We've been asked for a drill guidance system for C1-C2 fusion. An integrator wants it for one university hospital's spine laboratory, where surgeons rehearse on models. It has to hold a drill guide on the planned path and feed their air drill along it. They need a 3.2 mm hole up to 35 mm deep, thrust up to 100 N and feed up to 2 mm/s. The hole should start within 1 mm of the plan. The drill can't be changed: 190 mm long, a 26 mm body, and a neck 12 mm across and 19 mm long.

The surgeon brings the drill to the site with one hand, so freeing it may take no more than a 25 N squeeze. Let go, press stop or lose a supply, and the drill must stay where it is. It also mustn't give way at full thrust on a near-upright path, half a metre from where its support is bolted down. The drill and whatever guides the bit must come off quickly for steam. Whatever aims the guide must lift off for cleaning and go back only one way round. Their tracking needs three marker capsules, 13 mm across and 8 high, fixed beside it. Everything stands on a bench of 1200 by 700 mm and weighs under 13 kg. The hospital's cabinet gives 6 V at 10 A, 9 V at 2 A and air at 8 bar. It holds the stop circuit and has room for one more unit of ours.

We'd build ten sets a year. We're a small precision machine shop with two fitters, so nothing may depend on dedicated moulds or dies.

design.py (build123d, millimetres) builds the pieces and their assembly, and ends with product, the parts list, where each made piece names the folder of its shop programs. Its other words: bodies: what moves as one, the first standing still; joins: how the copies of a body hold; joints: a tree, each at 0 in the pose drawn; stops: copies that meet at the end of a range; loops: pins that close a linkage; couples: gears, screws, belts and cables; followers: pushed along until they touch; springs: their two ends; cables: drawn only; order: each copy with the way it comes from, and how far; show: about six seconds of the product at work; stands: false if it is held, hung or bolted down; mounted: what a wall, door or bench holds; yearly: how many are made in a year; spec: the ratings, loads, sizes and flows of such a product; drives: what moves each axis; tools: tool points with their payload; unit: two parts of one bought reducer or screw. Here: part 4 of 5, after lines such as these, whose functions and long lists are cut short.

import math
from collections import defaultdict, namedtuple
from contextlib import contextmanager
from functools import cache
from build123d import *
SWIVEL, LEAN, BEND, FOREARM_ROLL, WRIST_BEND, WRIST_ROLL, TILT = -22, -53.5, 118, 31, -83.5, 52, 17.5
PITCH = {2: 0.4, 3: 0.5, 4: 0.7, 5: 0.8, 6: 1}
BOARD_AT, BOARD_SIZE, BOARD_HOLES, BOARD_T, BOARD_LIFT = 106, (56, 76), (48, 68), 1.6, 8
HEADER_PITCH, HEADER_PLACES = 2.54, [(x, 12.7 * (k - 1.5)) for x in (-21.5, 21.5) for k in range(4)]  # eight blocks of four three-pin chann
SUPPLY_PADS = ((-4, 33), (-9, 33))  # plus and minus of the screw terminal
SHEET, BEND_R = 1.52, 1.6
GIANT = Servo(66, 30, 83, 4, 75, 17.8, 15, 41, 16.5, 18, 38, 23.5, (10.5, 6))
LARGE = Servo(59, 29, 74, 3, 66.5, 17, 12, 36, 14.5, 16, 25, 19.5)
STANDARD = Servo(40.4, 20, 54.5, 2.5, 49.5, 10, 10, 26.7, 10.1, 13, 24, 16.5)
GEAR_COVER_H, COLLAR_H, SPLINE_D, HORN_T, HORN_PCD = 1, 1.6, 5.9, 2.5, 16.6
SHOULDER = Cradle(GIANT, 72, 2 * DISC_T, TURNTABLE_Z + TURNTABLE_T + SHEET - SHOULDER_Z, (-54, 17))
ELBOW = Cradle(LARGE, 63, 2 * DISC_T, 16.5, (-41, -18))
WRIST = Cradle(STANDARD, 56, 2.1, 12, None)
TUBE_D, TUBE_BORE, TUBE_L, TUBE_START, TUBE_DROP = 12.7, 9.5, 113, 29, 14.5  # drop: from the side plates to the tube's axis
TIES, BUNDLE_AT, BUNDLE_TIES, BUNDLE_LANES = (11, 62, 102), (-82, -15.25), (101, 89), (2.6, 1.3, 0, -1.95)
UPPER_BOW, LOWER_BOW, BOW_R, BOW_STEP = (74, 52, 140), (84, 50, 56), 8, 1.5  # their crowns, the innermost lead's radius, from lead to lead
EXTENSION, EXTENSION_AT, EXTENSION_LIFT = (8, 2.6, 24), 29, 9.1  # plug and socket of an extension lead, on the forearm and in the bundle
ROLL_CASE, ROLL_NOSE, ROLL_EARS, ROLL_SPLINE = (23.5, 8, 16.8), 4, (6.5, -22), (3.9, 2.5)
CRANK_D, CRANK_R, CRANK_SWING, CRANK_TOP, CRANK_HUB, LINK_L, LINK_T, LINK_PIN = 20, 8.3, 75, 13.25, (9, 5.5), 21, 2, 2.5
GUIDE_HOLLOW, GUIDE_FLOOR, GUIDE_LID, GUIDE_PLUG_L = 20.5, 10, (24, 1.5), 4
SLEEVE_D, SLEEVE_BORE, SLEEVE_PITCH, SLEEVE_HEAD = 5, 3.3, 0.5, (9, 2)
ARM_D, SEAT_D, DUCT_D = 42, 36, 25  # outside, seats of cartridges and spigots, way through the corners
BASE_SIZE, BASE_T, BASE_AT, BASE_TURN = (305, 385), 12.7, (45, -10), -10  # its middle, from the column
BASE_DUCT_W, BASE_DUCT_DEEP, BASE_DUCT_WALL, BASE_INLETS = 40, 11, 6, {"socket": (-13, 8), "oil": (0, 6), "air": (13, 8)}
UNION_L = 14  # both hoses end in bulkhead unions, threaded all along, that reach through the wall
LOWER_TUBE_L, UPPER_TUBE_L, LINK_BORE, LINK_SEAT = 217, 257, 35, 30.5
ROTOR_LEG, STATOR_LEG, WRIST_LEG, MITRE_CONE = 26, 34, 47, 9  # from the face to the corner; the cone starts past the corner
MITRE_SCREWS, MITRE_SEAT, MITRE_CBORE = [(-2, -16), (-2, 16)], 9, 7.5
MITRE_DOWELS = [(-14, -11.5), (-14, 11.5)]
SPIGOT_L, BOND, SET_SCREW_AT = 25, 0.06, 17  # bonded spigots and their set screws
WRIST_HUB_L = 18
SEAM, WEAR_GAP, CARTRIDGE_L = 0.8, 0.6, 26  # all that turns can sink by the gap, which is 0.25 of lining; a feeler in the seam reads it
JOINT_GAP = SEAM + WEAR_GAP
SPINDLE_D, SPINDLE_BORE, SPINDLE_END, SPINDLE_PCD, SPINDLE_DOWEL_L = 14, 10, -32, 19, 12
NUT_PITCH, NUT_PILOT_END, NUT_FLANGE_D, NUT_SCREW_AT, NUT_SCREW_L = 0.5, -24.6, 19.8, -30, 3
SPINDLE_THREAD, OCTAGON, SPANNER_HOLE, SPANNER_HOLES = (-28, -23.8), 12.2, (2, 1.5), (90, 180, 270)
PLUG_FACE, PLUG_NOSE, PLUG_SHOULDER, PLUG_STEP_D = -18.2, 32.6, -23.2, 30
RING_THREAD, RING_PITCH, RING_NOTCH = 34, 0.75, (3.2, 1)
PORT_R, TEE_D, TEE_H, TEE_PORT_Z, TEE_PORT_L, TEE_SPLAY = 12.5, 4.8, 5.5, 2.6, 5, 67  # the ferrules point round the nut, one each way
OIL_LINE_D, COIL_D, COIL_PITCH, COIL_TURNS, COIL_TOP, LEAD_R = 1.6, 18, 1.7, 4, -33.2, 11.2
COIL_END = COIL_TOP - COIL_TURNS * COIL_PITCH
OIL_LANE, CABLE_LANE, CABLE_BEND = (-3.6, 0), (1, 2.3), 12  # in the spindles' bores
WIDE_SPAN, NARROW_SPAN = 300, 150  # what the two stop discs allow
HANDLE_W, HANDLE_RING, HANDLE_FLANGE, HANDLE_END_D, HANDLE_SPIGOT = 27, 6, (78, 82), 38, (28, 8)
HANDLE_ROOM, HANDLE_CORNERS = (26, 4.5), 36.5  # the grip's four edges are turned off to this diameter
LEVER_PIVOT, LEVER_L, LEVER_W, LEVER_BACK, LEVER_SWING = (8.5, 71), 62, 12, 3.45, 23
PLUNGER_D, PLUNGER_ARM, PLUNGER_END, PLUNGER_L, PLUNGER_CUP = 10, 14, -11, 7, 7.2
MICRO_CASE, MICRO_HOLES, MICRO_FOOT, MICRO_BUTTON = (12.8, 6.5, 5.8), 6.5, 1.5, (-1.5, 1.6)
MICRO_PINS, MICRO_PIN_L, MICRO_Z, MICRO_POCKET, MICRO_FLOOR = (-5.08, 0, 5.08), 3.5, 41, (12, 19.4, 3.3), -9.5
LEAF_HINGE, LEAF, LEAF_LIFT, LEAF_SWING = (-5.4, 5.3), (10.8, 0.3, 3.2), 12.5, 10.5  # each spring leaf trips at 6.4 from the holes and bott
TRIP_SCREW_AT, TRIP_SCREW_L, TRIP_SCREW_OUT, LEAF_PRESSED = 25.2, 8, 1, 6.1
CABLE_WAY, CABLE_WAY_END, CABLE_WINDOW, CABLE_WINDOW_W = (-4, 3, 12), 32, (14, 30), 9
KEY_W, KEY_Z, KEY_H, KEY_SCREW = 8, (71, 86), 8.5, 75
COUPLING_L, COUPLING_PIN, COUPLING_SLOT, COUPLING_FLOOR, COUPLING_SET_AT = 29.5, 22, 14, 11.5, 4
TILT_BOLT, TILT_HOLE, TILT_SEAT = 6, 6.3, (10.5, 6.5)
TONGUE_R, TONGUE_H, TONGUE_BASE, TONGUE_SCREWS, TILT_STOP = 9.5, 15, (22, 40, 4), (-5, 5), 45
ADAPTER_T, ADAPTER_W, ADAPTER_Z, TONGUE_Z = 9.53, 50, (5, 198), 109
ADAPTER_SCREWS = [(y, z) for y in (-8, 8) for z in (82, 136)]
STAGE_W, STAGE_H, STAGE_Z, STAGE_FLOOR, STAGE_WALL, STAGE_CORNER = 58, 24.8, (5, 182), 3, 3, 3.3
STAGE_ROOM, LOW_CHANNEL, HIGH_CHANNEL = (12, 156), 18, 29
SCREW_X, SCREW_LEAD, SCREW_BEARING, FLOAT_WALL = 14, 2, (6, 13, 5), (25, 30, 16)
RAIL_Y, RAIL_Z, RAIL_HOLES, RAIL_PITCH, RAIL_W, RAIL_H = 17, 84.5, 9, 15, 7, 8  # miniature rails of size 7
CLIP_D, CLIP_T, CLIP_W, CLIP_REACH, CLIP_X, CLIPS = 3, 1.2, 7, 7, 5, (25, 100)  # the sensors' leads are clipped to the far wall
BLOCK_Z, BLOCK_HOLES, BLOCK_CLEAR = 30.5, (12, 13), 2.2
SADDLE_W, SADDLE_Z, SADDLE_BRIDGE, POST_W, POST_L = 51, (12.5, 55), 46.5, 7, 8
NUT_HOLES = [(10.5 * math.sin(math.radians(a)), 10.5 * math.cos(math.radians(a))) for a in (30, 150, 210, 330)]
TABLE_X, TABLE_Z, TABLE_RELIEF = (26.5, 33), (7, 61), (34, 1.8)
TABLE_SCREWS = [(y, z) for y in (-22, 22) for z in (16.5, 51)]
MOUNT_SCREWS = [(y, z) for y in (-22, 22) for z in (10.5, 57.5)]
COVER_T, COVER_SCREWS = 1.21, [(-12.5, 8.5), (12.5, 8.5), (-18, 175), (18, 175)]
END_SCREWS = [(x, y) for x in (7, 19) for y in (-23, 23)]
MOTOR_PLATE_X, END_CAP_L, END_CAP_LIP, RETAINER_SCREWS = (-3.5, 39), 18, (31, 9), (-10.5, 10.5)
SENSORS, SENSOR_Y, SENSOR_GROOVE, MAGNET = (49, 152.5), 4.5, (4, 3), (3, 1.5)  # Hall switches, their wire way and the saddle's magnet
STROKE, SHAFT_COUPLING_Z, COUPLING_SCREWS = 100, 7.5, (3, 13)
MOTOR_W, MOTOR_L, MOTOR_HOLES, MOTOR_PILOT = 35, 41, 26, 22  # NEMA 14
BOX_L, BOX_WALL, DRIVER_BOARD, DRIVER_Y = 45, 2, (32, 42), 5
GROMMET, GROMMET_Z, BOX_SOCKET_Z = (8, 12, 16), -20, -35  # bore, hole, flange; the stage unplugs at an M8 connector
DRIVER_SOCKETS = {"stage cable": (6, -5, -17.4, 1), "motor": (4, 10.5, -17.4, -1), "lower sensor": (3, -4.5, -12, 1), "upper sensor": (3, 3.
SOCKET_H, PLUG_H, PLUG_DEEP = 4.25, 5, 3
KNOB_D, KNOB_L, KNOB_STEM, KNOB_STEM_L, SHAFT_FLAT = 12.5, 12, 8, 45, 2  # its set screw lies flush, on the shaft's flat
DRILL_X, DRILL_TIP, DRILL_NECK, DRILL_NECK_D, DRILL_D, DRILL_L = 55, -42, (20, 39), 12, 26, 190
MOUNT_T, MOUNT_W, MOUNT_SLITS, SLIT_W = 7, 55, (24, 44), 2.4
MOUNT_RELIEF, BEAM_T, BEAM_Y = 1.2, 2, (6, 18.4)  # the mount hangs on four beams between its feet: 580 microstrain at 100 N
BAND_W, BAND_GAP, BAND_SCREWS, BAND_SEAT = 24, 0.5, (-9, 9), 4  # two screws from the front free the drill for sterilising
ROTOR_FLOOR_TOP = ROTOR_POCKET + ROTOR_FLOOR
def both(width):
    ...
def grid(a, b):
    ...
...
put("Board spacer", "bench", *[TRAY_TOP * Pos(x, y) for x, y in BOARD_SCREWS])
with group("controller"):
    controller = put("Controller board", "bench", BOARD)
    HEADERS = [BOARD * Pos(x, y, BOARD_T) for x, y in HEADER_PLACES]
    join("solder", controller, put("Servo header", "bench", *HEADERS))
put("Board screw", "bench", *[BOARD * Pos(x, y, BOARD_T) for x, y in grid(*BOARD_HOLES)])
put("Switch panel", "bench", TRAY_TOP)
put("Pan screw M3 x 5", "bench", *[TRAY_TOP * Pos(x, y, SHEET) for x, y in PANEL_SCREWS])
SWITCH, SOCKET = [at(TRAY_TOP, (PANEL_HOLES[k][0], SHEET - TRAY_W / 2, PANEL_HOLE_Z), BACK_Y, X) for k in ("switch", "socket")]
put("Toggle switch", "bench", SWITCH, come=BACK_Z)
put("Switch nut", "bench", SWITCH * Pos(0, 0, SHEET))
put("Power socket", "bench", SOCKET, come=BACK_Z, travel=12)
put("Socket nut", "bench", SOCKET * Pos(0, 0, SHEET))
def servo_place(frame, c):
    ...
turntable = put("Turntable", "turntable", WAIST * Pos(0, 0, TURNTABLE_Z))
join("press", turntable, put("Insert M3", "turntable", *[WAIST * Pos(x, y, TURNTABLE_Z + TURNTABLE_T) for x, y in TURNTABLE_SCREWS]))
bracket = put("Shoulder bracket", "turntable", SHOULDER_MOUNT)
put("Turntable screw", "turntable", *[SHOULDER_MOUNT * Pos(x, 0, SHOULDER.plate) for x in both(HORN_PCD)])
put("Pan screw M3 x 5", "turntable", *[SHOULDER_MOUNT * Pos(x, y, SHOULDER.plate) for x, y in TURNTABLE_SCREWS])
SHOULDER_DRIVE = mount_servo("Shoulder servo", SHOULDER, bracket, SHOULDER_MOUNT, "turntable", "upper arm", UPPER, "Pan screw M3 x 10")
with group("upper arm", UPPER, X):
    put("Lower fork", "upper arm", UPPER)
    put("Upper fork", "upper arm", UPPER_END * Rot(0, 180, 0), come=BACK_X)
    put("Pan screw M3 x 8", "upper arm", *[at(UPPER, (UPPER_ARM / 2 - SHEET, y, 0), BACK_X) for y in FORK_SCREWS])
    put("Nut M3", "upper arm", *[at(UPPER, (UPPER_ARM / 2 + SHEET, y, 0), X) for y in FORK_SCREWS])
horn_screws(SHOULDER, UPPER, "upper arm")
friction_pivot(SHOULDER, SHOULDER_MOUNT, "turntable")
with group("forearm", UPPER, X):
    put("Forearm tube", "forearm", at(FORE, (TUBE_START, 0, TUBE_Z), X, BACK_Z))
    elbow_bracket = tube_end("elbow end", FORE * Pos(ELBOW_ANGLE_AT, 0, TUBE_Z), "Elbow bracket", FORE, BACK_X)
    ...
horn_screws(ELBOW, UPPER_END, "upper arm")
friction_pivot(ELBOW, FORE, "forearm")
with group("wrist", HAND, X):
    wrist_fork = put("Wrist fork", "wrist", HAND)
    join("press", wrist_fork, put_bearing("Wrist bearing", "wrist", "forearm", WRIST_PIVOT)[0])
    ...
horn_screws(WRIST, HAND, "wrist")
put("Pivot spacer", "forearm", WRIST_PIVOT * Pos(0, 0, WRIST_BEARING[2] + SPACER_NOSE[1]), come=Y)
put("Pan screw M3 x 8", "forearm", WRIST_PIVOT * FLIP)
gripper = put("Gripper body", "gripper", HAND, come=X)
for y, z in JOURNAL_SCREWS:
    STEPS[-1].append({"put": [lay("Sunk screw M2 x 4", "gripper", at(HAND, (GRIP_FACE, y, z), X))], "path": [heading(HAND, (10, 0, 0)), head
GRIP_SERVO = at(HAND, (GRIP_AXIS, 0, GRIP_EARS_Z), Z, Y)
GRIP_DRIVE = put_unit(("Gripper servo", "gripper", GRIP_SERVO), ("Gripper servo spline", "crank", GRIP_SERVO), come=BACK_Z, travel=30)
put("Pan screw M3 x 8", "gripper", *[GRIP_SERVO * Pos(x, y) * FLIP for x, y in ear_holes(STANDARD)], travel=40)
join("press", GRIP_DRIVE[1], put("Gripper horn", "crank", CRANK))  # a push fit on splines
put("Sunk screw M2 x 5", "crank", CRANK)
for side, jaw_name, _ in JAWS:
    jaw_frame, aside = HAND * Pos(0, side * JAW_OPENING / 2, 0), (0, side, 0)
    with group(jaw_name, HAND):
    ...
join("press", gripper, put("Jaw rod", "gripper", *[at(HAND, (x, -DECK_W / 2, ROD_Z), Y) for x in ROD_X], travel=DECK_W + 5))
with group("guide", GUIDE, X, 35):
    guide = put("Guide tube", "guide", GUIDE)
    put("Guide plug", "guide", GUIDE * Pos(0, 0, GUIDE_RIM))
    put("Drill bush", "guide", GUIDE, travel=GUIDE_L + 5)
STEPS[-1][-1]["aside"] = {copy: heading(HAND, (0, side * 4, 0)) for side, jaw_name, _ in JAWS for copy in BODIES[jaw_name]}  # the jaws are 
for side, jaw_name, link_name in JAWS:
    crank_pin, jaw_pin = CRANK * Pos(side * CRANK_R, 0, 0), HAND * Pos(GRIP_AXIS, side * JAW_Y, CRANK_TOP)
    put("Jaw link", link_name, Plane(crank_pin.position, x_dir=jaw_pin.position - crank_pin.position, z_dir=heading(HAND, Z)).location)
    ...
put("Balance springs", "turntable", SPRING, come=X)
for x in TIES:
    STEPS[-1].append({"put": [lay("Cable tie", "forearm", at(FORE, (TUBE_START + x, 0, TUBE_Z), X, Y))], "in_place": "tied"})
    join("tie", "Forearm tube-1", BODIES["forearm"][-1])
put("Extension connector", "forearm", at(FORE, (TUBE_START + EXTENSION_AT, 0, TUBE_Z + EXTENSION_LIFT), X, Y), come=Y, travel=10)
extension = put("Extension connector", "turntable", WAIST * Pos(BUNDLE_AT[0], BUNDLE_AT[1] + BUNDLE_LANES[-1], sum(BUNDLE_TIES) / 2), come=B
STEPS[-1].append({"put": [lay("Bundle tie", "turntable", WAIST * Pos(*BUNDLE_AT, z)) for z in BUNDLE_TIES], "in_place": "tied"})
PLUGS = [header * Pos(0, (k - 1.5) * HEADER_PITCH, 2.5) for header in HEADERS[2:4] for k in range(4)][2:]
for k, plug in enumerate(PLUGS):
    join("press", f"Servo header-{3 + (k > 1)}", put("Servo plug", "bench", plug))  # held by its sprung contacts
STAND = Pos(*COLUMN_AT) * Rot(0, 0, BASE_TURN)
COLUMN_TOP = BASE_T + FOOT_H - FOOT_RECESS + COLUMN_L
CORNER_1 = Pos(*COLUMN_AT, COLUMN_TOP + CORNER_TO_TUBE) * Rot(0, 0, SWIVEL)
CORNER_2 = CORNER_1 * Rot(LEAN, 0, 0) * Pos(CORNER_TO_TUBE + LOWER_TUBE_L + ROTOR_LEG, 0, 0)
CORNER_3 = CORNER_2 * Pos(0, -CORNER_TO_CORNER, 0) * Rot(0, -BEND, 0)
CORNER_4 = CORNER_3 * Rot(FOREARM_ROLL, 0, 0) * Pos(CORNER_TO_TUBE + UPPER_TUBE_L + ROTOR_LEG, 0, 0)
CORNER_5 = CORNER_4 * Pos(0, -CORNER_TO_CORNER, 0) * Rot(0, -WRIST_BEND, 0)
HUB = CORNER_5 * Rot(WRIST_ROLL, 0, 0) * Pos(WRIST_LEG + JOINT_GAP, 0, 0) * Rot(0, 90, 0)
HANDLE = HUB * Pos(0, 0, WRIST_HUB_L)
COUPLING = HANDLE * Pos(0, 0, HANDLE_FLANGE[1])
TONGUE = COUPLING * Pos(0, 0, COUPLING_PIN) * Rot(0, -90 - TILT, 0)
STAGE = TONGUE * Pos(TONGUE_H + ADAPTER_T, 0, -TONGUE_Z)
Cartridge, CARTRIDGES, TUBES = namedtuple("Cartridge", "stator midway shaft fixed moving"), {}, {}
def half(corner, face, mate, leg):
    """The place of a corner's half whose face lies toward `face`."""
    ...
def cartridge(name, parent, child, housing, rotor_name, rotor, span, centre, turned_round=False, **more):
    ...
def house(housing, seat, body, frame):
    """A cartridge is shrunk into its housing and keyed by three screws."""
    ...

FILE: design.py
def bond(outer, inner, body, frame, z, side=BACK_Y):
    join("glue", outer, inner)
    put("Set screw M4 x 4", body, at(frame, Vector(side) * ARM_D / 2 + Vector(Z) * z, side))


def mitre_dowels(piece, body, frame, leg):
    join("press", piece, put("Corner dowel", body, *[frame * mitre_plane(leg).location * Pos(x, y, -3) for x, y in MITRE_DOWELS]))


def mitre_screws(body, frame, leg):
    put("Corner screw", body, *[frame * mitre_plane(leg).location * Pos(x, y, -MITRE_SEAT) * FLIP for x, y in MITRE_SCREWS], travel=40)


def limb(roll, bend, corner, next_corner, last_corner, inner_piece, tube_name, length, bodies, roll_range, bend_range, clear):
    """From a corner: a roll joint, a tube, a second corner and a bend joint. Returns the next corner's first half."""
    parent, body, child = bodies
    first = half(corner, BACK_Z if roll == "lean" else Y, X, ROTOR_LEG)
    cap = half(corner, X, BACK_Z if roll == "lean" else Y, ROTOR_LEG)
    spigot, stator = half(next_corner, BACK_X, BACK_Y, ROTOR_LEG), half(next_corner, BACK_Y, BACK_X, STATOR_LEG)
    tube = spigot * Pos(0, 0, -length) * Rot(0, 0, -90)
    TUBES[roll] = spigot * FLIP, length
    mitre_dowels(inner_piece, parent, first, ROTOR_LEG)
    with group(f"{roll} joint", first * mitre_plane(ROTOR_LEG).location):
        seat, _ = cartridge(roll, parent, body, tube, "Rotor mitre cap", cap, *roll_range, turned_round=True, after=clear[0])
    mitre_screws(parent, cap, ROTOR_LEG)
    tube_copy = put(tube_name, body, tube, travel=40)
    house(tube_copy, seat, body, tube)
    bond(tube_copy, put("Tube mitre", body, spigot, travel=40), body, tube, length - SET_SCREW_AT)
    with group(f"{bend} housing", spigot * mitre_plane(ROTOR_LEG).location):
        housing = put("Stator mitre", body, stator)
        mitre_dowels(housing, body, stator, STATOR_LEG)
    mitre_screws(body, spigot, ROTOR_LEG)
    with group(f"{bend} joint", stator, BACK_Z):
        seat, piece = cartridge(bend, body, child, stator, "Rotor mitre", half(last_corner, Y, X, ROTOR_LEG), *bend_range, after=clear[1])
    house(housing, seat, body, stator)
    return piece


# ---- Stand and holding arm
PARKED = {"waist": 90}  # the servo arm swings aside before the holding arm is swept about
RELEASED = {**PARKED, "lever": LEVER_SWING}
UPRIGHT = {**RELEASED, "lean": -LEAN}
COLUMN = STAND * Pos(0, 0, COLUMN_TOP) * FLIP
INLETS = {name: at(STAND, (x, BASE_REAR, BASE_T / 2), Y, X) for name, (x, _) in BASE_INLETS.items()}
with group("stand"):
    put("Base plate", "bench", STAND)
    put("Stage socket", "bench", INLETS["socket"])
    put("Oil inlet", "bench", INLETS["oil"])
    put("Air inlet", "bench", INLETS["air"])
    put("Foot", "bench", STAND * Pos(0, 0, BASE_T))
    column = put("Column", "bench", COLUMN, come=BACK_Z)
    put("Cap screw M5 x 25", "bench", *[STAND * Pos(x, y, 5.7) * FLIP for x, y in COLUMN_SCREWS], travel=35)
with group("swivel joint"):
    seat, piece = cartridge("swivel", "bench", "first corner", COLUMN, "Rotor mitre", half(CORNER_1, BACK_Z, X, ROTOR_LEG), WIDE_SPAN, -SWIVEL, after=RELEASED)
house(column, seat, "bench", COLUMN)
piece = limb("lean", "bend", CORNER_1, CORNER_2, CORNER_3, piece, "Lower tube", LOWER_TUBE_L, ("first corner", "lower tube", "elbow corner"),
             (NARROW_SPAN, -LEAN), (NARROW_SPAN, 90 - BEND), (RELEASED, UPRIGHT))
piece = limb("forearm roll", "wrist bend", CORNER_3, CORNER_4, CORNER_5, piece, "Upper tube", UPPER_TUBE_L, ("elbow corner", "upper tube", "wrist corner"),
             (WIDE_SPAN, -FOREARM_ROLL), (WIDE_SPAN, -WRIST_BEND), (UPRIGHT, {**UPRIGHT, "wrist roll": -WRIST_ROLL}))
WRIST_HALF = half(CORNER_5, X, Y, WRIST_LEG)
mitre_dowels(piece, "wrist corner", half(CORNER_5, Y, X, ROTOR_LEG), ROTOR_LEG)
wrist_mitre = put("Wrist mitre", "wrist corner", WRIST_HALF, come=(-math.sqrt(0.5), 0, -math.sqrt(0.5)), travel=40)
mitre_screws("wrist corner", WRIST_HALF, WRIST_LEG)
with group("wrist roll joint", HUB):
    seat, hub = cartridge("wrist roll", "wrist corner", "handle", WRIST_HALF, "Wrist hub", HUB, WIDE_SPAN, -WRIST_ROLL, after=UPRIGHT)
house(wrist_mitre, seat, "wrist corner", WRIST_HALF)

# ---- Handle and coupling
LEVER = at(HANDLE, (LEVER_PIVOT[0], 0, LEVER_PIVOT[1]), Y, X) * Rot(0, 0, 90 - LEVER_SWING)
PLUNGER = at(HANDLE, (PLUNGER_X, 0, PLUNGER_Z), BACK_X)
MICROS = {name: at(HANDLE, (MICRO_X, y, MICRO_Z), Y, Z) for name, y in (("near switch", MICRO_Y), ("far switch", 0))}
with group("handle", HANDLE):
    handle = put("Handle", "handle", HANDLE)
    leaves = [put_unit(("Release switch", "handle", place), ("Release switch leaf", name, place), come=Y)[1] for name, place in MICROS.items()]
    put("Cap screw M2 x 16", "handle", *[MICROS["far switch"] * Pos(x, 0, MICRO_CASE[2]) for x in both(MICRO_HOLES)])
    put("Lever spring", "handle", at(HANDLE, (PLUNGER_END, 0, PLUNGER_Z), X), travel=30)
    plunger = put("Lever plunger", "lever plunger", PLUNGER, come=BACK_Z)
    with group("lever", HANDLE, X, 30):
        lever = put("Lever", "lever", LEVER)
        trip_screws = put("Set screw M3 x 8", "lever", *[at(LEVER, (x, y + TRIP_SCREW_OUT - TRIP_SCREW_L, z), BACK_Y) for x, y, z in TRIP_SCREWS], come=BACK_Z)
    join("press", handle, put("Lever pin", "handle", LEVER * Pos(0, 0, -13), travel=35))
    key = at(HANDLE, (-HANDLE_W / 2, 0, 0), BACK_X, BACK_Y)
    put("Coupling key", "handle", key)
    put("Cap screw M3 x 10", "handle", key * Pos(0, KEY_SCREW, KEY_H - 3.5))
bond(hub, handle, "handle", HUB, WRIST_HUB_SET, Y)
put("Coupling", "handle", COUPLING)
for way in (X, Y):
    put("Set screw M4 x 6", "handle", at(COUPLING, Vector(way) * HANDLE_END_D / 2 + Vector(Z) * COUPLING_SET_AT, way))
joint("lever", "handle", "lever", LEVER, Z, (0, LEVER_SWING), holds_by="hand")
stops("lever", (0, LEVER_SWING), lever, handle)
joint("lever plunger", "handle", "lever plunger", PLUNGER, Z, (0, PLUNGER_X - LEVER_PIVOT[0] + LEVER_BACK + PLUNGER_D / 2), "slide")
for name, place in MICROS.items():
    joint(name, "handle", name, place * Pos(*LEAF_HINGE, MICRO_CASE[2] / 2), BACK_Z, (0, LEAF_SWING))


# ---- Stage
def fronts(x, places, way=X):
    return [at(STAGE, (x, y, z), way) for y, z in places]


SCREW_AXIS = STAGE * Pos(SCREW_X, 0, 0)
MOTOR_REAR = SCREW_AXIS * Pos(0, 0, -MOTOR_L)
KNOB = MOTOR_REAR * Pos(0, 0, -BOX_L - 1)
DRILL = STAGE * Pos(DRILL_X, 0, 0)
GAUGE = at(STAGE, (MOUNT_TOP - (MOUNT_T - MOUNT_RELIEF) / 2, sum(BEAM_Y) / 2, TABLE_Z[1]), X, Z)
DRIVER = at(MOTOR_REAR, (0, DRIVER_Y, -DRIVER_BOARD[1] / 2 - 0.1), Y, X)
BOARD_PORTS = {name: at(DRIVER, (x, y, BOARD_T * (side > 0)), (0, 0, side), X) for name, (_, x, y, side) in DRIVER_SOCKETS.items()}
BOX_PORT = at(MOTOR_REAR, (0, MOTOR_W / 2, BOX_SOCKET_Z), Y, Z)

with group("stage", COUPLING, (-0.96, 0, 0.28), 60):
    put("Tongue", "stage", TONGUE)
    put("Stage adapter", "stage", STAGE, come=X)
    put("Cap screw M5 x 12", "stage", *fronts(-5.5, [(0, TONGUE_Z + z) for z in TONGUE_SCREWS]))
    stage_body = put("Stage body", "stage", STAGE, come=X)
    put("Sunk screw M4 x 10", "stage", *fronts(STAGE_FLOOR, ADAPTER_SCREWS), travel=40)
    join("glue", stage_body, put("Limit sensor", "stage", *[STAGE * Pos(STAGE_FLOOR, SENSOR_Y, z) for z in SENSORS], come=X))
    join("press", stage_body, put("Wire sleeve", "stage", *fronts(0, [(SENSOR_Y, z - 6) for z in SENSORS])))
    for y in (-RAIL_Y, RAIL_Y):
        _, carriage = put_unit(("Rail", "stage", STAGE * Pos(STAGE_FLOOR, y, RAIL_Z)), ("Rail block", "carriage", STAGE * Pos(STAGE_FLOOR, y, BLOCK_Z)), come=X, travel=30)
        rail_screws = fronts(STAGE_FLOOR + 2.5, [(y, z) for z in RAIL_SCREWS])
        put("Cap screw M2 x 5", "stage", *rail_screws[2:], travel=30)
        put("Cap screw M2 x 5", "stage", *rail_screws[:2], travel=30, aside={carriage: [40 * v for v in heading(STAGE, Z)]})
    join("press", stage_body, put_bearing("Screw bearing", "stage", "feed screw", SCREW_AXIS * Pos(0, 0, FLOAT_WALL[0]))[0])
    with group("saddle", STAGE, X, 30):
        saddle = put("Saddle", "carriage", STAGE)
        join("glue", saddle, put("Magnet", "carriage", at(STAGE, MAGNET_AT, X), come=BACK_Z))
    put("Cap screw M2 x 5", "carriage", *fronts(BLOCK_TOP + 3, BLOCK_SCREWS))
    BALL_SCREW = put_unit(("Ball screw", "feed screw", SCREW_AXIS), ("Ball nut", "carriage", SCREW_AXIS * Pos(0, 0, SADDLE_Z[1])), travel=175)
    put("Cap screw M3 x 12", "carriage", *[SCREW_AXIS * Pos(x, y, SADDLE_Z[1] + 4) for x, y in NUT_HOLES])
    with group("end cap", STAGE):
        put("End cap", "stage", STAGE)
        for k in (1, 0):
            put_bearing("Screw bearing", "stage", "feed screw", SCREW_AXIS * Pos(0, 0, STAGE_Z[1] + k * SCREW_BEARING[2]), come=BACK_Z)
        retainer = SCREW_AXIS * Pos(0, 0, STAGE_Z[1] - SHEET)
        put("Bearing retainer", "stage", retainer, come=BACK_Z)
        put("Button screw M3 x 6", "stage", *[retainer * Pos(0, y) * FLIP for y in RETAINER_SCREWS])
    put("Cap screw M3 x 20", "stage", *[STAGE * Pos(x, y, STAGE_TOP - 4) for x, y in END_SCREWS])
    put("Lock nut", "feed screw", SCREW_AXIS * Pos(0, 0, THRUST_TOP))
    put("Shaft coupling", "feed screw", SCREW_AXIS * Pos(0, 0, SHAFT_COUPLING_Z), come=BACK_Z)
    with group("motor", STAGE, BACK_Z):
        motor = put_unit(("Motor stator", "stage", SCREW_AXIS * Pos(0, 0, -9)), ("Motor rotor", "feed screw", SCREW_AXIS),
                         ("Motor front cap", "stage", SCREW_AXIS), ("Motor rear cap", "stage", MOTOR_REAR * FLIP))
        put("Motor plate", "stage", STAGE)
        put("Sunk screw M3 x 8", "stage", *[STAGE * Pos(x, y, STAGE_Z[0]) for x, y in MOTOR_SCREWS])
    put("Cap screw M3 x 10", "stage", *[STAGE * Pos(x, y) * FLIP for x, y in END_SCREWS])
    put("Set screw M3 x 4", "feed screw", *[at(SCREW_AXIS, (6.5, 0, SHAFT_COUPLING_Z + z), X) for z in COUPLING_SCREWS])
    with group("driver", STAGE, BACK_Z):
        put("Driver box", "stage", MOTOR_REAR)
        put("Grommet", "stage", at(MOTOR_REAR, (0, MOTOR_W / 2, GROMMET_Z), Y))
        put("Box socket", "stage", BOX_PORT)
        STEPS[-1].append({"put": [lay("Box socket nut", "stage", BOX_PORT * Pos(0, 0, -BOX_WALL) * FLIP)], "path": [heading(BOX_PORT, (0, 0, -6)), heading(BOX_PORT, (50, 0, 0))]})
        with group("driver board", MOTOR_REAR, Z, 50):
            driver = put("Driver board", "stage", DRIVER)
            for name, port in BOARD_PORTS.items():
                poles = DRIVER_SOCKETS[name][0]
                socket = put(f"Board socket {poles} poles", "stage", port)
                join("solder", driver, socket)
                join("press", socket, put(f"Board plug {poles} poles", "stage", port * Pos(0, 0, SOCKET_H - PLUG_DEEP)))  # held by its sprung contacts
    put("Cap screw M3 x 45", "stage", *[MOTOR_REAR * Pos(x, y, 3.5 - BOX_L) * FLIP for x, y in grid(MOTOR_HOLES, MOTOR_HOLES)], travel=55)
    put("Feed knob", "feed screw", KNOB, come=BACK_Z, travel=55)
    put("Set screw M2 x 2", "feed screw", at(KNOB, (SHAFT_FLAT + 2, 0, KNOB_SET), X))
    put("Cable clip", "stage", *[at(STAGE, (CLIP_X, STAGE_W / 2, z), Y, X) for z in CLIPS])
    put("Button screw M3 x 5", "stage", *[at(STAGE, (x, y + 2 * CLIP_T, z), Y) for x, y, z in CLIP_SCREWS])
    put("Stage cover", "stage", at(STAGE, (STAGE_H, 0, 0), X, Y))
    put("Button screw M3 x 5", "stage", *fronts(STAGE_H + COVER_T, COVER_SCREWS))
    put("Stage table", "carriage", STAGE, come=X)
    put("Cap screw M3 x 8", "carriage", *fronts(TABLE_X[1] - 3.3, TABLE_SCREWS))
    with group("drill mount", STAGE, X):
        mount = put("Drill mount", "carriage", STAGE)
        join("glue", mount, put("Strain bridge", "carriage", GAUGE, come=X))
    put("Cap screw M3 x 12", "carriage", *fronts(MOUNT_TOP, MOUNT_SCREWS))
    drill_unit = put_unit(("Drill body", "carriage", DRILL), ("Drill chuck", "drill spindle", DRILL), ("Drill nose", "carriage", DRILL), come=X, travel=30)
    put("Drill band", "carriage", DRILL * Pos(0, 0, BAND_Z), come=X, travel=30)
    put("Cap screw M3 x 25", "carriage", *fronts(DRILL_X + BAND_SEAT, [(y, BAND_Z) for y in BAND_SCREWS]), travel=35)
put("Cap screw M6 x 30", "handle", at(COUPLING, (0, TILT_SEAT[1] - HANDLE_END_D / 2, COUPLING_PIN), BACK_Y), travel=40)
put("Stage plug", "stage", BOX_PORT)

TILT_RANGE, FEED_RANGE = (-TILT_STOP - TILT, TILT_STOP - TILT), (STAGE_ROOM[0] - SADDLE_Z[0], STAGE_ROOM[1] - SADDLE_Z[1])
joint("tilt", "handle", "stage", TONGUE, BACK_Y, TILT_RANGE, holds_by=["Coupling-1", "Tongue-1"], after=PARKED)
stops("tilt", TILT_RANGE, "Tongue-1", "Coupling-1")
joint("feed", "stage", "carriage", SCREW_AXIS * Pos(0, 0, SADDLE_Z[1]), Z, FEED_RANGE, "slide")
stops("feed", FEED_RANGE, "Saddle-1", stage_body)
joint("feed screw", "stage", "feed screw", SCREW_AXIS, Z)
joint("drill spindle", "carriage", "drill spindle", DRILL, BACK_Z)


# ======== Cables
CABLES = []


def cable(d, finish, *route):
    """Each station of the route is (body, frame, point) and may add the way in which the cable runs there."""
    CABLES.append({"d": d, "finish": finish, "through": [[body, point(frame, *p), *(heading(frame, w) for w in way)] for body, frame, p, *way in route]})


def servo_lead(plug, *route):
    """Signal, plus and minus side by side; each station is (body, frame, point, way, across)."""
    for k, colour in zip((-1, 0, 1), ("#f2c511", "#c8321e", "#151515")):
        wire = [(body, frame, Vector(p) + Vector(across).normalized() * k * 1.25, way) for body, frame, p, way, across in route]
        cable(1.2, f"{colour} plastic", *wire, ("bench", PLUGS[plug], (k * HEADER_PITCH, 0, 14), BACK_Z))


def bow(body, crown, k):
    """Out, round and back; k counts the leads outward."""
    centre, r = Vector(crown) - (0, BOW_R, 0), BOW_R + BOW_STEP * k
    return [(body, DOCK, centre + Vector(side) * r, way, X) for side, way in ((Z, Y), (Y, BACK_Z), (BACK_Z, BACK_Y))]


def hanging(k):
    """The slack behind the elbow, gathered into one bundle."""
    return [*bow("upper arm", UPPER_BOW, k),
            *[("turntable", WAIST, (BUNDLE_AT[0], BUNDLE_AT[1] + BUNDLE_LANES[k], sum(BUNDLE_TIES) / 2 - z), BACK_Z, BACK_X) for z in both(EXTENSION[2])],
            *bow("bench", LOWER_BOW, k + 1)]


def along_forearm(k):
    """Under the wrist's bracket, through the ties and under the elbow's bracket."""
    lane, (y, z) = -14.6 - 3.7 * k, ((2, 7.1), (0, 8.4), (-2, 7.1))[k]
    held = [(x, z) for x in TIES] + [(EXTENSION_AT + x, EXTENSION_LIFT) for x in both(EXTENSION[2]) if k == 1]
    return [*[("forearm", WRIST_MOUNT, (x, lane + inward, WRIST.plate - 1), BACK_X, Y) for x, inward in ((6, 2), (WRIST_ANGLE_AT - 1, 0))],
            *[("forearm", FORE, (TUBE_START + x, y, TUBE_Z + lift), BACK_X, Y) for x, lift in sorted(held, reverse=True)],
            *[("forearm", FORE, (x, lane, ELBOW.plate - 1), BACK_X, Y) for x in (ELBOW_ANGLE_AT + 1, -45)],
            ("forearm", FORE, (-55, lane, 2), BACK_Z, Y), ("forearm", FORE, (-40, lane + 2, -27), (0.8, 0, -0.6), Y), *hanging(k + 1)]


def grommet(body, case, s):
    return body, case, (s.nose + 1.5, 0, 3.5 - s.down), X, Y


servo_lead(0, grommet("bench", base_servo, STANDARD), ("bench", DOCK, (43, 0, 8), X, Y), ("bench", DOCK, (62, 3, 26), (0.3, 0, 1), Y), ("bench", DOCK, (76, 6, 44), X, (0, 1, 1)))
servo_lead(1, grommet("turntable", servo_place(SHOULDER_MOUNT, SHOULDER), GIANT), ("turntable", SHOULDER_MOUNT, (28, -17, -7), (0, 1, -1), (0, -1, -1)),
           *[("turntable", SHOULDER_MOUNT, (x, -10, SHOULDER.plate + 1.7), BACK_X, BACK_Y) for x in (17, -52)], ("turntable", SHOULDER_MOUNT, (-72, -10, 2), (-1, 0, 0.6), BACK_Y),
           *bow("bench", LOWER_BOW, 0))
servo_lead(2, grommet("forearm", servo_place(FORE, ELBOW), LARGE), ("forearm", FORE, (21.5, -19, -10), BACK_Z, BACK_X), ("forearm", FORE, (4, -14, -18), BACK_X, Y),
           ("forearm", FORE, (-20, -11, -30), BACK_Z, Y), *hanging(0))
servo_lead(3, ("gripper", GRIP_SERVO, *grommet(0, 0, STANDARD)[2:]), ("gripper", HAND, (38, 21, -33), BACK_X, BACK_Y), ("wrist", HAND, (19, 20, -30), (-0.4, 0, 1), BACK_Y),
           ("wrist", HAND, (23.5, 21, 0), Z, BACK_Y), ("wrist", HAND, (22, 8, 21), BACK_Y, BACK_X), ("wrist", HAND, (18, -10, 7), (-0.8, -0.5, -0.3), (-0.6, 0.8, 0)), *along_forearm(0))
servo_lead(4, grommet("forearm", servo_place(WRIST_MOUNT, WRIST), STANDARD), ("forearm", WRIST_MOUNT, (15, -16.5, 5.5), (-0.1, -0.5, 0.8), (0.8, 0.6, 0)), *along_forearm(1))
servo_lead(5, ("wrist", HAND, (23, -16, ROLL_CASE[1] / 2), Z, Y), ("wrist", HAND, (17, -20.2, 6.8), (-1, 0, 0.25), Y), *along_forearm(2))

SUPPLY_PLUS, SUPPLY_MINUS = [("bench", BOARD, (x, y + 4, BOARD_T + 3), BACK_Y) for x, y in SUPPLY_PADS]
cable(2.2, "#c8321e plastic", ("bench", SOCKET, (-2.5, 0, -14), BACK_Z), ("bench", SOCKET, (-7.5, 2, -22), BACK_X), ("bench", SWITCH, (0, 4.5, -13.7), Z))
cable(2.2, "#c8321e plastic", ("bench", SWITCH, (0, 0, -13.7), BACK_Z), ("bench", TRAY_TOP, (51, -5, 16), Y), ("bench", TRAY_TOP, (66, 22, 14), (0.6, 0.8, 0)), ("bench", BOARD, (-14, 48, 8), X), SUPPLY_PLUS)
cable(2.2, "#151515 plastic", ("bench", SOCKET, (2.5, 0, -14), BACK_Z), ("bench", TRAY_TOP, (72, 18, 11), Y), ("bench", BOARD, (-20, 44, 4.6), X), SUPPLY_MINUS)


def up_spindle(c, x, y):
    """One lane of the bundle that twists with a joint."""
    top = JOINT_GAP + ROTOR_FLOOR_TOP
    return [(c.fixed, c.stator, (x, y, SPINDLE_END), Z), (c.fixed, c.midway, (x, y, (SPINDLE_END + top) / 2), Z), (c.moving, c.shaft, (x, y, top), Z)]


def backward(route):
    return [(body, frame, p, -Vector(way)) for body, frame, p, way in reversed(route)]


def through_arm(side):
    """Up the column, through the six hollow spindles and along both tubes; side is -1 or 1."""
    route, (x, y) = [], CABLE_LANE
    for name, c in CARTRIDGES.items():
        if name in TUBES:  # here the spindle points back along the arm; in the next corner the cables dip under the oil line's coil
            corner, length = TUBES[name]
            dip = (STATOR_LEG + SPINDLE_END - CABLE_BEND, -side * y, x + CABLE_BEND - ROTOR_LEG)
            route += [*backward(up_spindle(c, x, -side * y)), (c.fixed, c.stator, (x, -side * y, COIL_END - 3), BACK_Z), (c.fixed, c.stator * Rot(0, 0, -45), (0, -side * 1.2 * y, -90), BACK_Z),
                      (c.fixed, corner, (0, -side * y, 70), BACK_Z), (c.fixed, corner, dip, BACK_Z)]
        else:
            route += up_spindle(c, x, side * y)
    return route


def to_handle(side, inlet):
    x = 2.45 * side
    return [("bench", INLETS[inlet], (0, 0, -6 if inlet == "socket" else -UNION_L), BACK_Z), ("bench", STAND, (x, BASE_REAR - 56, 5), BACK_Y),
            ("bench", STAND, (x, 14, 4), BACK_Y), ("bench", STAND * Pos(CABLE_LANE[0], 0, 0) * Rot(0, 0, 45), (x, 0, 18), Z), *through_arm(side)[:-1],
            ("handle", HANDLE * Pos(-1.5, 1.5, 0) * Rot(0, 0, 45), (x, 0, WRIST_HUB_SET - WRIST_HUB_L - 6), Z),
            *[("handle", HANDLE, (CABLE_WAY[0] + 2.05 * side, CABLE_WAY[1], z), Z) for z in (HANDLE_ROOM[1] + 1, CABLE_WINDOW[0])],
            ("handle", HANDLE, (CABLE_WAY[0] + 2.05 * side, 15, CABLE_WINDOW[1] + 1), (0, 0.7, 0.7)), ("handle", HANDLE, (6 + 3 * side, 31, 85), Z)]


def plugged(name):
    return "stage", BOARD_PORTS[name], (0, 0, SOCKET_H - PLUG_DEEP + PLUG_H), BACK_Z


def into_box(name, k, *clips):
    """Down the far wall through the clips, and by the grommet to a plug on the driver board; k is its place among the three leads."""
    x, y, _ = outward(120 * k) * 0.8
    return [*[("stage", STAGE, (CLIP_X + x, STAGE_W / 2 + CLIP_T + CLIP_D / 2 + y, z + end), BACK_Z) for z in clips for end in both(CLIP_W)[::-1]],
            ("stage", STAGE, (SCREW_X + 2 * x, 30.5 + 2 * y, -45), BACK_Z), ("stage", MOTOR_REAR, (2 * x, MOTOR_W / 2 + 2.5, GROMMET_Z + 2 * y), BACK_Y),
            ("stage", MOTOR_REAR, (2 * x, MOTOR_W / 2 - 3.5, GROMMET_Z + 2 * y + 1), (0, -0.7, 0.7)), plugged(name)]


cable(4, "black rubber", *to_handle(-1, "socket"), ("stage", STAGE, (-2, 40, 70), BACK_Z), ("stage", BOX_PORT, (45, 0, 19), BACK_X), ("stage", BOX_PORT, (18, 0, 19), BACK_X))
cable(4, "#4a4a4a plastic", *to_handle(1, "air"), ("stage", STAGE, (2, 46, 85), (0.2, 0, -1)), ("carriage", STAGE, (22, 46, 52), X),
      ("carriage", DRILL, (-4, 34, DRILL_TIP + DRILL_L - 26), Z), ("carriage", DRILL, (0, DRILL_D / 2 + 5, DRILL_TIP + DRILL_L - 8), BACK_Y))
# Six of the arm cable's twelve cores leave its jacket, for the common, closing and opening contacts of both release switches
for side in (-1, 1):
    for k, pin in enumerate(MICRO_PINS):
        x, y = MICRO_X - MICRO_FOOT - MICRO_PIN_L + 1.8 - 0.7 * k, 0.35 * side
        cable(0.6, "#151515 plastic", ("handle", HANDLE, (CABLE_WAY[0] - 1.35 - 0.7 * k, CABLE_WAY[1] + y, CABLE_WINDOW[0] - 4), Z),
              *[("handle", HANDLE, (x, y, z), Z) for z in (CABLE_WAY_END - 6, MICRO_Z + pin - 2)],
              ("handle", HANDLE, (x, side * (MICRO_CASE[2] / 2 - 0.6), MICRO_Z + pin), (0, side, 0)))
cable(2.5, "black rubber", ("stage", BOX_PORT, (0, 0, -6), BACK_Z), ("stage", MOTOR_REAR, (-6, 10.2, -24), Z), ("stage", MOTOR_REAR, (-8, 13, -10), Z), plugged("stage cable"))
for k, (name, z) in enumerate(zip(("lower sensor", "upper sensor"), SENSORS)):
    cable(1.3, "black rubber", ("stage", STAGE, (STAGE_FLOOR + 0.8, SENSOR_Y, z - 1.5), BACK_Z), ("stage", STAGE, (STAGE_FLOOR / 2, SENSOR_Y, z - 6), BACK_X),
          *[("stage", STAGE, (-1.6, y, z - 6), Y) for y in (SENSOR_Y + 3.5, ADAPTER_W / 2)], *into_box(name, k + 1, *CLIPS[k::-1]))
cable(1.3, "black rubber", ("carriage", GAUGE, (0.4, 6, 0), (0.4, 1, 0)), ("carriage", STAGE, (36, 35, 78), Z), ("stage", STAGE, (22, 35, 135), BACK_X), *into_box("bridge", 0, *CLIPS[::-1]))
for k, sag in enumerate((16, 24)):  # the motor's two windings
    z = -3.7 - 2.6 * k
    cable(2.4, "black rubber", ("stage", MOTOR_REAR, (-6, -7 + 3 * k, 0), (0, -0.5, -1)), ("stage", MOTOR_REAR, (-6, -MOTOR_W / 2, z), BACK_Y), ("stage", MOTOR_REAR, (0, -MOTOR_W / 2 - 8, -sag), X),
          ("stage", MOTOR_REAR, (6, -MOTOR_W / 2, z), Y), ("stage", BOARD_PORTS["motor"], (2.4 * (k - 0.5), 0, SOCKET_H - PLUG_DEEP + PLUG_H), BACK_Z))


def round_axis(c, r, angle, z, inward=0, fall=0, hand=1):
    """A station of a line that runs round a cartridge's axis; inward and fall are its slopes."""
    return c.fixed, c.stator, outward(angle) * r + (0, 0, z), outward(angle + 90 * hand) - outward(angle) * inward - (0, 0, fall)


def ferrule(c, side):
    way = outward(side * TEE_SPLAY)
    return c.fixed, c.stator, way * TEE_PORT_L - (PORT_R, 0, CARTRIDGE_L + TEE_PORT_Z), way

def oil_through(name):
    """From a cartridge's tee round the nut, down the slack coil, and back up inside it through the spindle."""
    c, fall = CARTRIDGES[name], COIL_PITCH / (math.pi * COIL_D)
    coil = [round_axis(c, COIL_D / 2, angle, COIL_TOP - COIL_PITCH * angle / 360, fall=fall) for angle in range(0, 360 * COIL_TURNS + 1, 60)]
    back = [round_axis(c, 8.3, 50, COIL_END - 0.4, 0.2), round_axis(c, 6.6, 105, COIL_END + 1.3, 0.27, -0.5), round_axis(c, 3.9, 173, SPINDLE_END, 0.95, -1.5)]
    return [ferrule(c, -1), round_axis(c, LEAD_R, -90, -31.3, 0, 0.28), *coil, *back, (c.fixed, c.stator, (OIL_LANE[0] + 0.7, -1.5, SPINDLE_END + 5), Z), *up_spindle(c, *OIL_LANE)[1:]]


def oil_past(name, *further):
    """From the other ferrule round the nut, and outside the coil."""
    c = CARTRIDGES[name]
    return [ferrule(c, 1), *[round_axis(c, *station, hand=-1) for station in ((LEAD_R, 90, -31.5, 0, 0.4), *further)]]


def oil_hose(start, end):
    cable(OIL_LINE_D, "#d9c9a3 plastic", *start, *backward(end))


oil_hose(oil_past("wrist roll", (9.5, 50, -41, 0.2, 3)), oil_through("wrist bend"))
for outer, inner in (("forearm roll", "bend"), ("lean", "swivel")):
    oil_hose(oil_through(outer), oil_through(inner))
oil_hose(oil_past("swivel", (LEAD_R, 0, -37, 0, 0.25), (10.5, -90, -41.5, 0.15, 0.25), (7, -180, -46, 0.15, 0.7))
         + [("bench", STAND, (-2.5, 4.5, 14), (0.3, 0.25, -1)), *[("bench", STAND, (0, y, BASE_DUCT_DEEP - 2.5), Y) for y in (14, BASE_REAR - 56)]],
         [("bench", INLETS["oil"], (0, 0, -UNION_L), BACK_Z)])  # the brakes are evacuated and filled through this inlet
for outer, inner in (("wrist bend", "forearm roll"), ("bend", "lean")):
    corner, length = TUBES[inner]
    oil_hose(oil_past(outer) + [(CARTRIDGES[inner].fixed, corner, p, Z) for p in ((-2, -10, -6), (-10, 0, length / 2), (0, 12, length - 65))], oil_past(inner, (12, 35, -40, 0, 1.3)))


# ======== Pieces
def thread(d, z0, z1, male=False, pitch=None, x=0, y=0):
    return {"male": male, "d": d, "pitch": pitch or PITCH[d], "from": [x, y, z0], "to": [x, y, z1]}


def cross_thread(d, start, end):
    return {"male": False, "d": d, "pitch": PITCH[d], "from": list(start), "to": list(end)}


def bought(name, finish, grams, material="steel", *threads, **more):
    return {"bought": name, "finish": finish, "material": material, "grams": grams, **({"threads": list(threads)} if threads else {}), **more}


ALLOY, SHEET_ALLOY, STAINLESS, POM = "aluminium 6061-T6", "aluminium 5052-H32", "stainless steel 303", "acetal (POM)"
BLACK, BRIGHT, SATIN, BLACK_PLASTIC = "#222224 anodised aluminium", "aluminium", "#c3b6a5 anodised aluminium", "#2b2b2f plastic"
MADE = {
    "Fiducial base": (POM, "#f2f2f2 plastic"), "Removable base": (POM, "#e2e2e2 plastic"), "Marker cup": (POM, "#ffee00 plastic"),
    "Drum": ("ABS", BLACK_PLASTIC), "Turntable": ("ABS", BLACK_PLASTIC), "Tray": (POM, BLACK_PLASTIC), "Switch panel": (SHEET_ALLOY, BLACK),
    "Controller board": ("FR4", "green"), "Driver board": ("FR4", "green"),
    "Shoulder bracket": (SHEET_ALLOY, BLACK), "Elbow bracket": (SHEET_ALLOY, BLACK), "Wrist bracket": (SHEET_ALLOY, BLACK), "Tube bracket": (SHEET_ALLOY, BLACK),
    "Lower fork": (SHEET_ALLOY, BLACK), "Upper fork": (SHEET_ALLOY, BLACK), "Wrist fork": (SHEET_ALLOY, BLACK), "Roll plate": (SHEET_ALLOY, BLACK),
    "Friction disc": ("PC", BLACK_PLASTIC), "Pivot bush": (STAINLESS, "stainless steel"), "Tube hub": (ALLOY, BRIGHT), "Forearm tube": (ALLOY, BRIGHT),
    "Roll journal": ("phosphor bronze", "bronze"), "Roll retainer": (ALLOY, BLACK),
    "Gripper body": (ALLOY, BLACK), "Near jaw": ("ABS", BLACK_PLASTIC), "Far jaw": ("ABS", BLACK_PLASTIC), "Jaw link": (POM, BLACK_PLASTIC),
    "Jaw pad": ("rubber", "grey rubber"), "Guide tube": ("PPSU", "#cdb37e plastic"), "Guide plug": ("PPSU", "#cdb37e plastic"),
    "Base plate": (ALLOY, "#e0e0e0 anodised aluminium"), "Foot": (ALLOY, "#4a2419 anodised aluminium"), "Column": (ALLOY, BLACK),
    "Rotor mitre": (ALLOY, BLACK), "Rotor mitre cap": (ALLOY, BLACK), "Tube mitre": (ALLOY, BLACK), "Stator mitre": (ALLOY, BLACK), "Wrist mitre": (ALLOY, BLACK),
    "Wrist hub": (ALLOY, BLACK), "Lower tube": (ALLOY, SATIN), "Upper tube": (ALLOY, SATIN),
    "Cone seat": ("stainless steel 420", "stainless steel"), "Spindle": ("alloy steel 42CrMo4", "nickel"), "Cone lining": ("phenolic laminate", "#7a4a22 plastic"),
    "Brake piston": ("alloy steel 42CrMo4", "nickel"), "Brake nut": ("phosphor bronze", "bronze"), "Cylinder plug": ("alloy steel 42CrMo4", "nickel"),
    "Wide stop disc": ("wear steel 450 HB", "blackened steel"), "Narrow stop disc": ("wear steel 450 HB", "blackened steel"),
    "Handle": (ALLOY, SATIN), "Lever": (ALLOY, "#f0dfc4 paint"), "Lever plunger": ("brass C360", "brass"), "Coupling key": (ALLOY, SATIN),
    "Coupling": (ALLOY, SATIN), "Tongue": (ALLOY, SATIN), "Stage adapter": (ALLOY, SATIN),
    "Stage body": (ALLOY, BLACK), "Motor plate": (ALLOY, BLACK), "End cap": (ALLOY, BLACK), "Bearing retainer": ("stainless steel 304", "stainless steel"),
    "Stage cover": (SHEET_ALLOY, BLACK), "Saddle": (ALLOY, BLACK), "Stage table": (ALLOY, BLACK),
    "Drill mount": (ALLOY, "#b07c2a anodised aluminium"), "Drill band": (ALLOY, "#3f6a35 anodised aluminium"),
    "Driver box": ("ABS", BLACK_PLASTIC), "Feed knob": (ALLOY, BLACK),
    "Ring nut": ("alloy steel 42CrMo4", "blackened steel"), "Pivot spacer": (STAINLESS, "stainless steel"),
}
MADE_THREADS = {
    "Cone seat": [thread(RING_THREAD, -CARTRIDGE_L, PLUG_SHOULDER + 0.4, pitch=RING_PITCH)], "Ring nut": [thread(RING_THREAD, PLUG_SHOULDER, -CARTRIDGE_L, True, RING_PITCH)],
    "Spindle": [thread(SPINDLE_D, *SPINDLE_THREAD, True, NUT_PITCH)], "Brake nut": [thread(SPINDLE_D, NUT_PILOT_END, SPINDLE_END, pitch=NUT_PITCH)],
    "Guide tube": [thread(SLEEVE_D, GUIDE_FLOOR, 0, pitch=SLEEVE_PITCH)],
}
O_RINGS = {"Piston ring": 29.5, "Plug ring": 30, "Neck ring": 16.5, "Seam ring": 35.5}
STANDARD_PARTS = {
    "Corner dowel": "ISO2338 3x6", "Roll dowel": "ISO2338 2x5", "Ear washer": "ISO7089 M3", "Clinch nut": "CLINCH M3", "Base insert": "INSERT M3x4", "Magnet": "MAGNET 3x1.5",
    "Ear tapping screw": "TAPPING 2.9x9.5", "Turntable screw": "TAPPING 2.2x9.5", "Horn screw": "TAPPING 2.2x6.5",
    "Tab screw": "ISO7380 M3x8", "Tray screw": "ISO7380 M3x10", "Board screw": "ISO7380 M3x20", "Corner screw": "ISO4762 M4x16",
    "Nut M2": "ISO4032 M2", "Nut M3": "ISO4032 M3", "Wave washer": "DIN137 M6", "Insert M2": "INSERT M2x3", "Insert M3": "INSERT M3x3", "Insert M4": "INSERT M4x6",
    "Screw bearing inner ring": "BEARING 686", "Screw bearing outer ring": "BEARING 686", **{name: f"ORING {bore}x1.5" for name, bore in O_RINGS.items()},
}
SCREW_STANDARDS = {"Cap": "ISO4762", "Pan": "ISO7045", "Button": "ISO7380", "Sunk": "ISO10642", "Set": "ISO4026"}
STANDARD_PARTS.update({name: f"{SCREW_STANDARDS[name.split()[0]]} {name.split(' screw ')[1].replace(' ', '')}" for name in PLACES if " screw M" in name})
SERVOS = {"Base": "standard hobby servo 6 V, 0.59 N m, with disc horn", "Shoulder": "giant hobby servo 6 V, 2.4 N m, with disc horn",
          "Elbow": "large hobby servo 6 V, 1.3 N m, with disc horn", "Wrist": "metal-geared hobby servo 6 V, 0.94 N m, with disc horn",
          "Roll": "low-profile hobby servo 6 V, 0.38 N m", "Gripper": "standard hobby servo 6 V, 0.40 N m"}
STEPPER, AIR_DRILL = "stepper motor NEMA 14 with rear shaft, 9 V, 0.8 A, 0.18 N m", "surgical drill: vane air motor, 7 bar, with screw-on nose, collet, push-in inlet and filtered exhaust at its rear"
RAIL, FEED_SCREW, PIVOT_BEARING = "miniature profile rail size 7 x 140 with long block", "ball screw 8 x 2 with flanged nut, ends machined", "flanged ball bearing 3 x 8 x 4"
MICROSWITCH = "subminiature change-over microswitch 12.8 x 6.5 x 5.8 with leaf lever, 1 A 125 V"
UNITS = {
    "Site pad": bought("surgical site pad", "#fdeee4 plastic", 14, "foam", prop=True),
    "Marker capsule": bought("fiducial marker capsule 13 x 8", "#ff8c00 plastic", 1, "PC"),
    "Thumb screw": bought("knurled thumb screw M4 x 10, with collar, head 16 x 9.5", "stainless steel", 8.5, "stainless steel", thread(4, 0, -10, True)),
    "Roller": bought("acetal ball roller 6 on a steel pin 1.6 x 9.5", "white plastic", 0.3, POM),
    "Docking pin": bought("half-length grooved pin 6 x 8, ISO 8745", "stainless steel", 1.7, "stainless steel"),
    "Large docking pin": bought("half-length grooved pin 8 x 8, ISO 8745", "stainless steel", 3, "stainless steel"),
    "Jaw rod": bought("hardened and ground shaft 3 h6 x 100", "stainless steel", 5.5, "hardened stainless steel"),
    "Upper bush": bought("wrapped composite bush 14 x 16 x 5", "tin-plated steel", 1.8, "mild steel strip with sintered bronze and PTFE lining"),
    "Plug pin": bought("coiled spring pin 1.5 x 4, ISO 8750", "stainless steel", 0.04, "stainless steel"),
    "Spindle dowel": bought("hardened dowel pin 3 m6 x 12, steel, ISO 8734", "steel", 0.66, "hardened steel, 60 HRC"),
    "Lever pin": bought("hardened dowel pin 3 m6 x 26, steel, ISO 8734", "steel", 1.4, "hardened steel, 60 HRC"),
    "Spline hub": bought("knurled brass hub for 3.9 mm servo splines, 7 x 4", "brass", 0.9, "brass"),
    "Drill bush": bought("surgical drill sleeve 3.3 x 5 x 104, slotted head, tip threaded M5 x 0.5", "stainless steel", 9.3, "hardened stainless steel", thread(SLEEVE_D, GUIDE_FLOOR + 2, 0, True, SLEEVE_PITCH)),
    "Cable bush": bought("ribbed nylon bush with flange, 10 x 12 x 7.4", "white plastic", 0.2, "PA6"),
    "Wire sleeve": bought("ribbed nylon sleeve 2.2 x 3.4 x 3", "white plastic", 0.02, "PA6"),
    "Grommet": bought("rubber grommet for a 12 mm hole, 12 x 8, 2 mm panel", "black rubber", 0.95, "rubber", flexible=True),
    "Shim": bought("shim ring DIN 988, 14 x 20 x 0.2", "steel", 0.3, "spring steel"),
    "Tray spacer": bought("nylon spacer 3.2 x 6 x 3", BLACK_PLASTIC, 0.1, "PA6"),
    "Board spacer": bought("nylon spacer 3.2 x 6 x 8", BLACK_PLASTIC, 0.2, "PA6"),
    "Servo header": bought("pin header connector 3 x 4, 2.54 pitch, 5 A a pin, gold-plated bronze pins", "gold", 0.7, "PBT-GF30"),
    "Servo plug": bought("keyed three-pin heavy-duty servo plug, 5 A", BLACK_PLASTIC, 0.3, "PA6"),
    "Extension connector": bought("keyed three-pin servo plug with its inline socket, 5 A", BLACK_PLASTIC, 0.6, "PA6"),
    "Toggle switch": bought("miniature toggle switch, 10 A, M6 x 0.75 bush", "nickel", 4, "steel", thread(6, 0, 7, True, 0.75)),
    "Switch nut": bought("panel nut M6 x 0.75", "nickel", 0.4, "brass", thread(6, 0, 1.8, pitch=0.75)),
    "Power socket": bought("high-current barrel socket 5.5 x 2.5, 11 A, M8 x 0.75 bush", "nickel", 3, "brass", thread(8, 0, 4.5, True, 0.75)),
    "Socket nut": bought("panel nut M8 x 0.75", "nickel", 0.6, "brass", thread(8, 0, 2, pitch=0.75)),
    "Base servo": bought(SERVOS["Base"], BLACK_PLASTIC, 42, "ABS"), "Base servo output": bought(SERVOS["Base"], "white plastic", 3, "PA6"),
    "Shoulder servo": bought(SERVOS["Shoulder"], BLACK_PLASTIC, 146, "ABS"), "Shoulder servo output": bought(SERVOS["Shoulder"], "white plastic", 6, "PA6"),
    "Elbow servo": bought(SERVOS["Elbow"], BLACK_PLASTIC, 106, "ABS"), "Elbow servo output": bought(SERVOS["Elbow"], "white plastic", 4, "PA6"),
    "Wrist servo": bought(SERVOS["Wrist"], BLACK_PLASTIC, 52, "ABS"), "Wrist servo output": bought(SERVOS["Wrist"], "white plastic", 3, "PA6"),
    "Roll servo": bought(SERVOS["Roll"], BLACK_PLASTIC, 8.6, "ABS"), "Roll servo spline": bought(SERVOS["Roll"], "steel", 0.4, "steel", thread(2, ROLL_SPLINE[1], -1.5)),
    "Gripper servo": bought(SERVOS["Gripper"], BLACK_PLASTIC, 44, "ABS"),
    "Gripper servo spline": bought(SERVOS["Gripper"], "brass", 1, "brass", thread(2, GRIP_SPLINE_TOP, GRIP_SPLINE_TOP - 5)),
    "Gripper horn": bought("splined disc horn 20 for standard servos", BLACK, 2, "aluminium", *[thread(2, 0, -HORN_T, x=x) for x in both(2 * CRANK_R)]),
    "Link screw": bought("shoulder screw M2 x 2.5, shoulder 2.5 x 2.2", "blackened steel", 0.3, "steel", thread(2, 0, -HORN_T, True)),
    "Wrist bearing outer ring": bought(PIVOT_BEARING, "steel", 0.6), "Wrist bearing inner ring": bought(PIVOT_BEARING, "steel", 0.3),
    "Balance springs": bought("two tension springs 0.55 x 4.6 of music wire with full loops, hooked in series, free length 100, 2 N initial tension, 0.1 N/mm", "zinc steel", 3.5, "spring steel", flexible=True),
    "Cable tie": bought("cable tie 2.5 x 100", BLACK_PLASTIC, 0.2, "PA6", flexible=True),
    "Bundle tie": bought("cable tie 2.5 x 100", BLACK_PLASTIC, 0.1, "PA6", flexible=True),
    "Stage socket": bought("round panel socket M8 x 0.5, twelve poles, 1 A a pin", "nickel", 6, "brass", thread(8, 0, -6, True, 0.5)),
    "Box socket": bought("round panel connector M8, four pins, 3 A, with lead", "nickel", 6, "brass", thread(8, 0, -6, True, 0.5), thread(8, 10, 3.5, True, 1)),
    "Box socket nut": bought("panel nut M8 x 0.5", "nickel", 0.6, "brass", thread(8, 0, 2, pitch=0.5)),
    "Stage plug": bought("moulded angle plug M8, four poles, 3 A", BLACK_PLASTIC, 5, "PA6", thread(8, 4, 10, pitch=1)),
    **{f"Board socket {n} poles": bought(f"upright board connector JST SH, {n} poles, 1 A a pin, tin-plated bronze pins", "white plastic", 0.08, "PA6") for n in (3, 4, 5, 6)},
    **{f"Board plug {n} poles": bought(f"keyed crimp plug JST SH, {n} poles, 1 A a pin", "white plastic", 0.05, "PA6") for n in (3, 4, 5, 6)},
    "Cable clip": bought("nylon P-clip 3 mm, 7 wide, M3", BLACK_PLASTIC, 0.25, "PA6"),
    "Air inlet": bought("bulkhead union M8 x 0.75, push-in at both ends for 4 mm hose", "nickel", 7, "brass", thread(8, 0, -UNION_L, True, 0.75)),
    "Oil inlet": bought("bulkhead union M6, ferrules at both ends for 1.6 mm hose, 350 bar", "stainless steel", 7, "stainless steel", thread(6, 0, -UNION_L, True)),
    "Oil tee": bought("micro-bore banjo tee M3, with seal and two ferrules, 350 bar", "stainless steel", 1.1, "stainless steel", thread(3, 0, -3.5, True)),
    "Oil elbow": bought("micro-bore banjo elbow M3, with seal and ferrule, 350 bar", "stainless steel", 1, "stainless steel", thread(3, 0, -3.5, True)),
    "Disc spring": bought("disc spring 31.5 x 16.3 x 2, free height 2.75, 5000 N at 2.3", "blackened steel", 9, "spring steel"),
    "Seating spring": bought("nested wave spring washer 17.2 x 19.8, four turns of 0.25, free height 2.2, 130 N at 1.5", "stainless steel", 0.6, "spring steel"),
    "Lever spring": bought("compression spring 0.8 x 7, free length 18.5, 3.1 N/mm", "stainless steel", 0.5, "spring steel"),
    "Release switch": bought(MICROSWITCH, BLACK_PLASTIC, 0.5, "PBT-GF30"), "Release switch leaf": bought(MICROSWITCH, "stainless steel", 0.1, "stainless steel"),
    "Limit sensor": bought("flat Hall switch, 4 to 24 V, open collector, with three-core lead", BLACK_PLASTIC, 0.1, "PA6"),
    "Strain bridge": bought("foil strain gauge full bridge for a double-bending beam, 350 ohm, potted", "#b07c2a plastic", 0.1, "PA6"),
    "Rail": bought(RAIL, "stainless steel", 31), "Rail block": bought(RAIL, "stainless steel", 15, "steel", *[cross_thread(2, (RAIL_H, y, z), (RAIL_H - 2.5, y, z)) for y, z in grid(*BLOCK_HOLES)]),
    "Ball screw": bought(FEED_SCREW, "steel", 64, "steel", thread(6, THRUST_TOP, THRUST_TOP + 6, True, 0.5)), "Ball nut": bought(FEED_SCREW, "steel", 19),
    "Lock nut": bought("round lock nut M6 x 0.5", "blackened steel", 1.6, "steel", thread(6, 0, 4, pitch=0.5)),
    "Shaft coupling": bought("beam coupling 5 to 5, 14 x 16", BRIGHT, 5, "aluminium", *[cross_thread(3, (7, 0, z), (2.5, 0, z)) for z in COUPLING_SCREWS]),
    "Motor stator": bought(STEPPER, "#26211f paint", 100), "Motor rotor": bought(STEPPER, "steel", 46),
    "Motor front cap": bought(STEPPER, SATIN, 21, "aluminium", *[thread(3, 0, -4.5, x=x, y=y) for x, y in grid(MOTOR_HOLES, MOTOR_HOLES)]),
    "Motor rear cap": bought(STEPPER, SATIN, 23, "aluminium", *[thread(3, 0, -4.5, x=x, y=y) for x, y in grid(MOTOR_HOLES, MOTOR_HOLES)]),
    "Drill body": bought(AIR_DRILL, "#cdb37e anodised aluminium", 150, "aluminium", thread(10, DRILL_NECK[0], DRILL_NECK[0] - 6, True, 0.75)),
    "Drill nose": bought(AIR_DRILL, "#9a6a1e anodised aluminium", 25, "aluminium", thread(10, DRILL_NECK[0], DRILL_NECK[0] - 6.5, pitch=0.75)),
    "Drill chuck": bought(AIR_DRILL, "#5a4d42 paint", 8),
}
PIECES = {name: {"folder": name.lower().replace(" ", "_"), "material": material, "finish": finish} for name, (material, finish) in MADE.items()}
for name, threads in MADE_THREADS.items():
    PIECES[name]["threads"] = threads
PIECES.update({name: {"bought": size} for name, size in STANDARD_PARTS.items()}, **UNITS)
PIECES["Corner screw"]["finish"] = "stainless steel"
for name in ("Tab screw", "Tray screw", "Board screw"):
    PIECES[name]["finish"] = "blackened steel"


def copies(name, piece):
    return [place * piece for place in PLACES[name]]


if __name__ == "__main__":
    assembly = Compound(children=[
        *copies("Fiducial base", make_fiducial_base()),  # Fiducial base
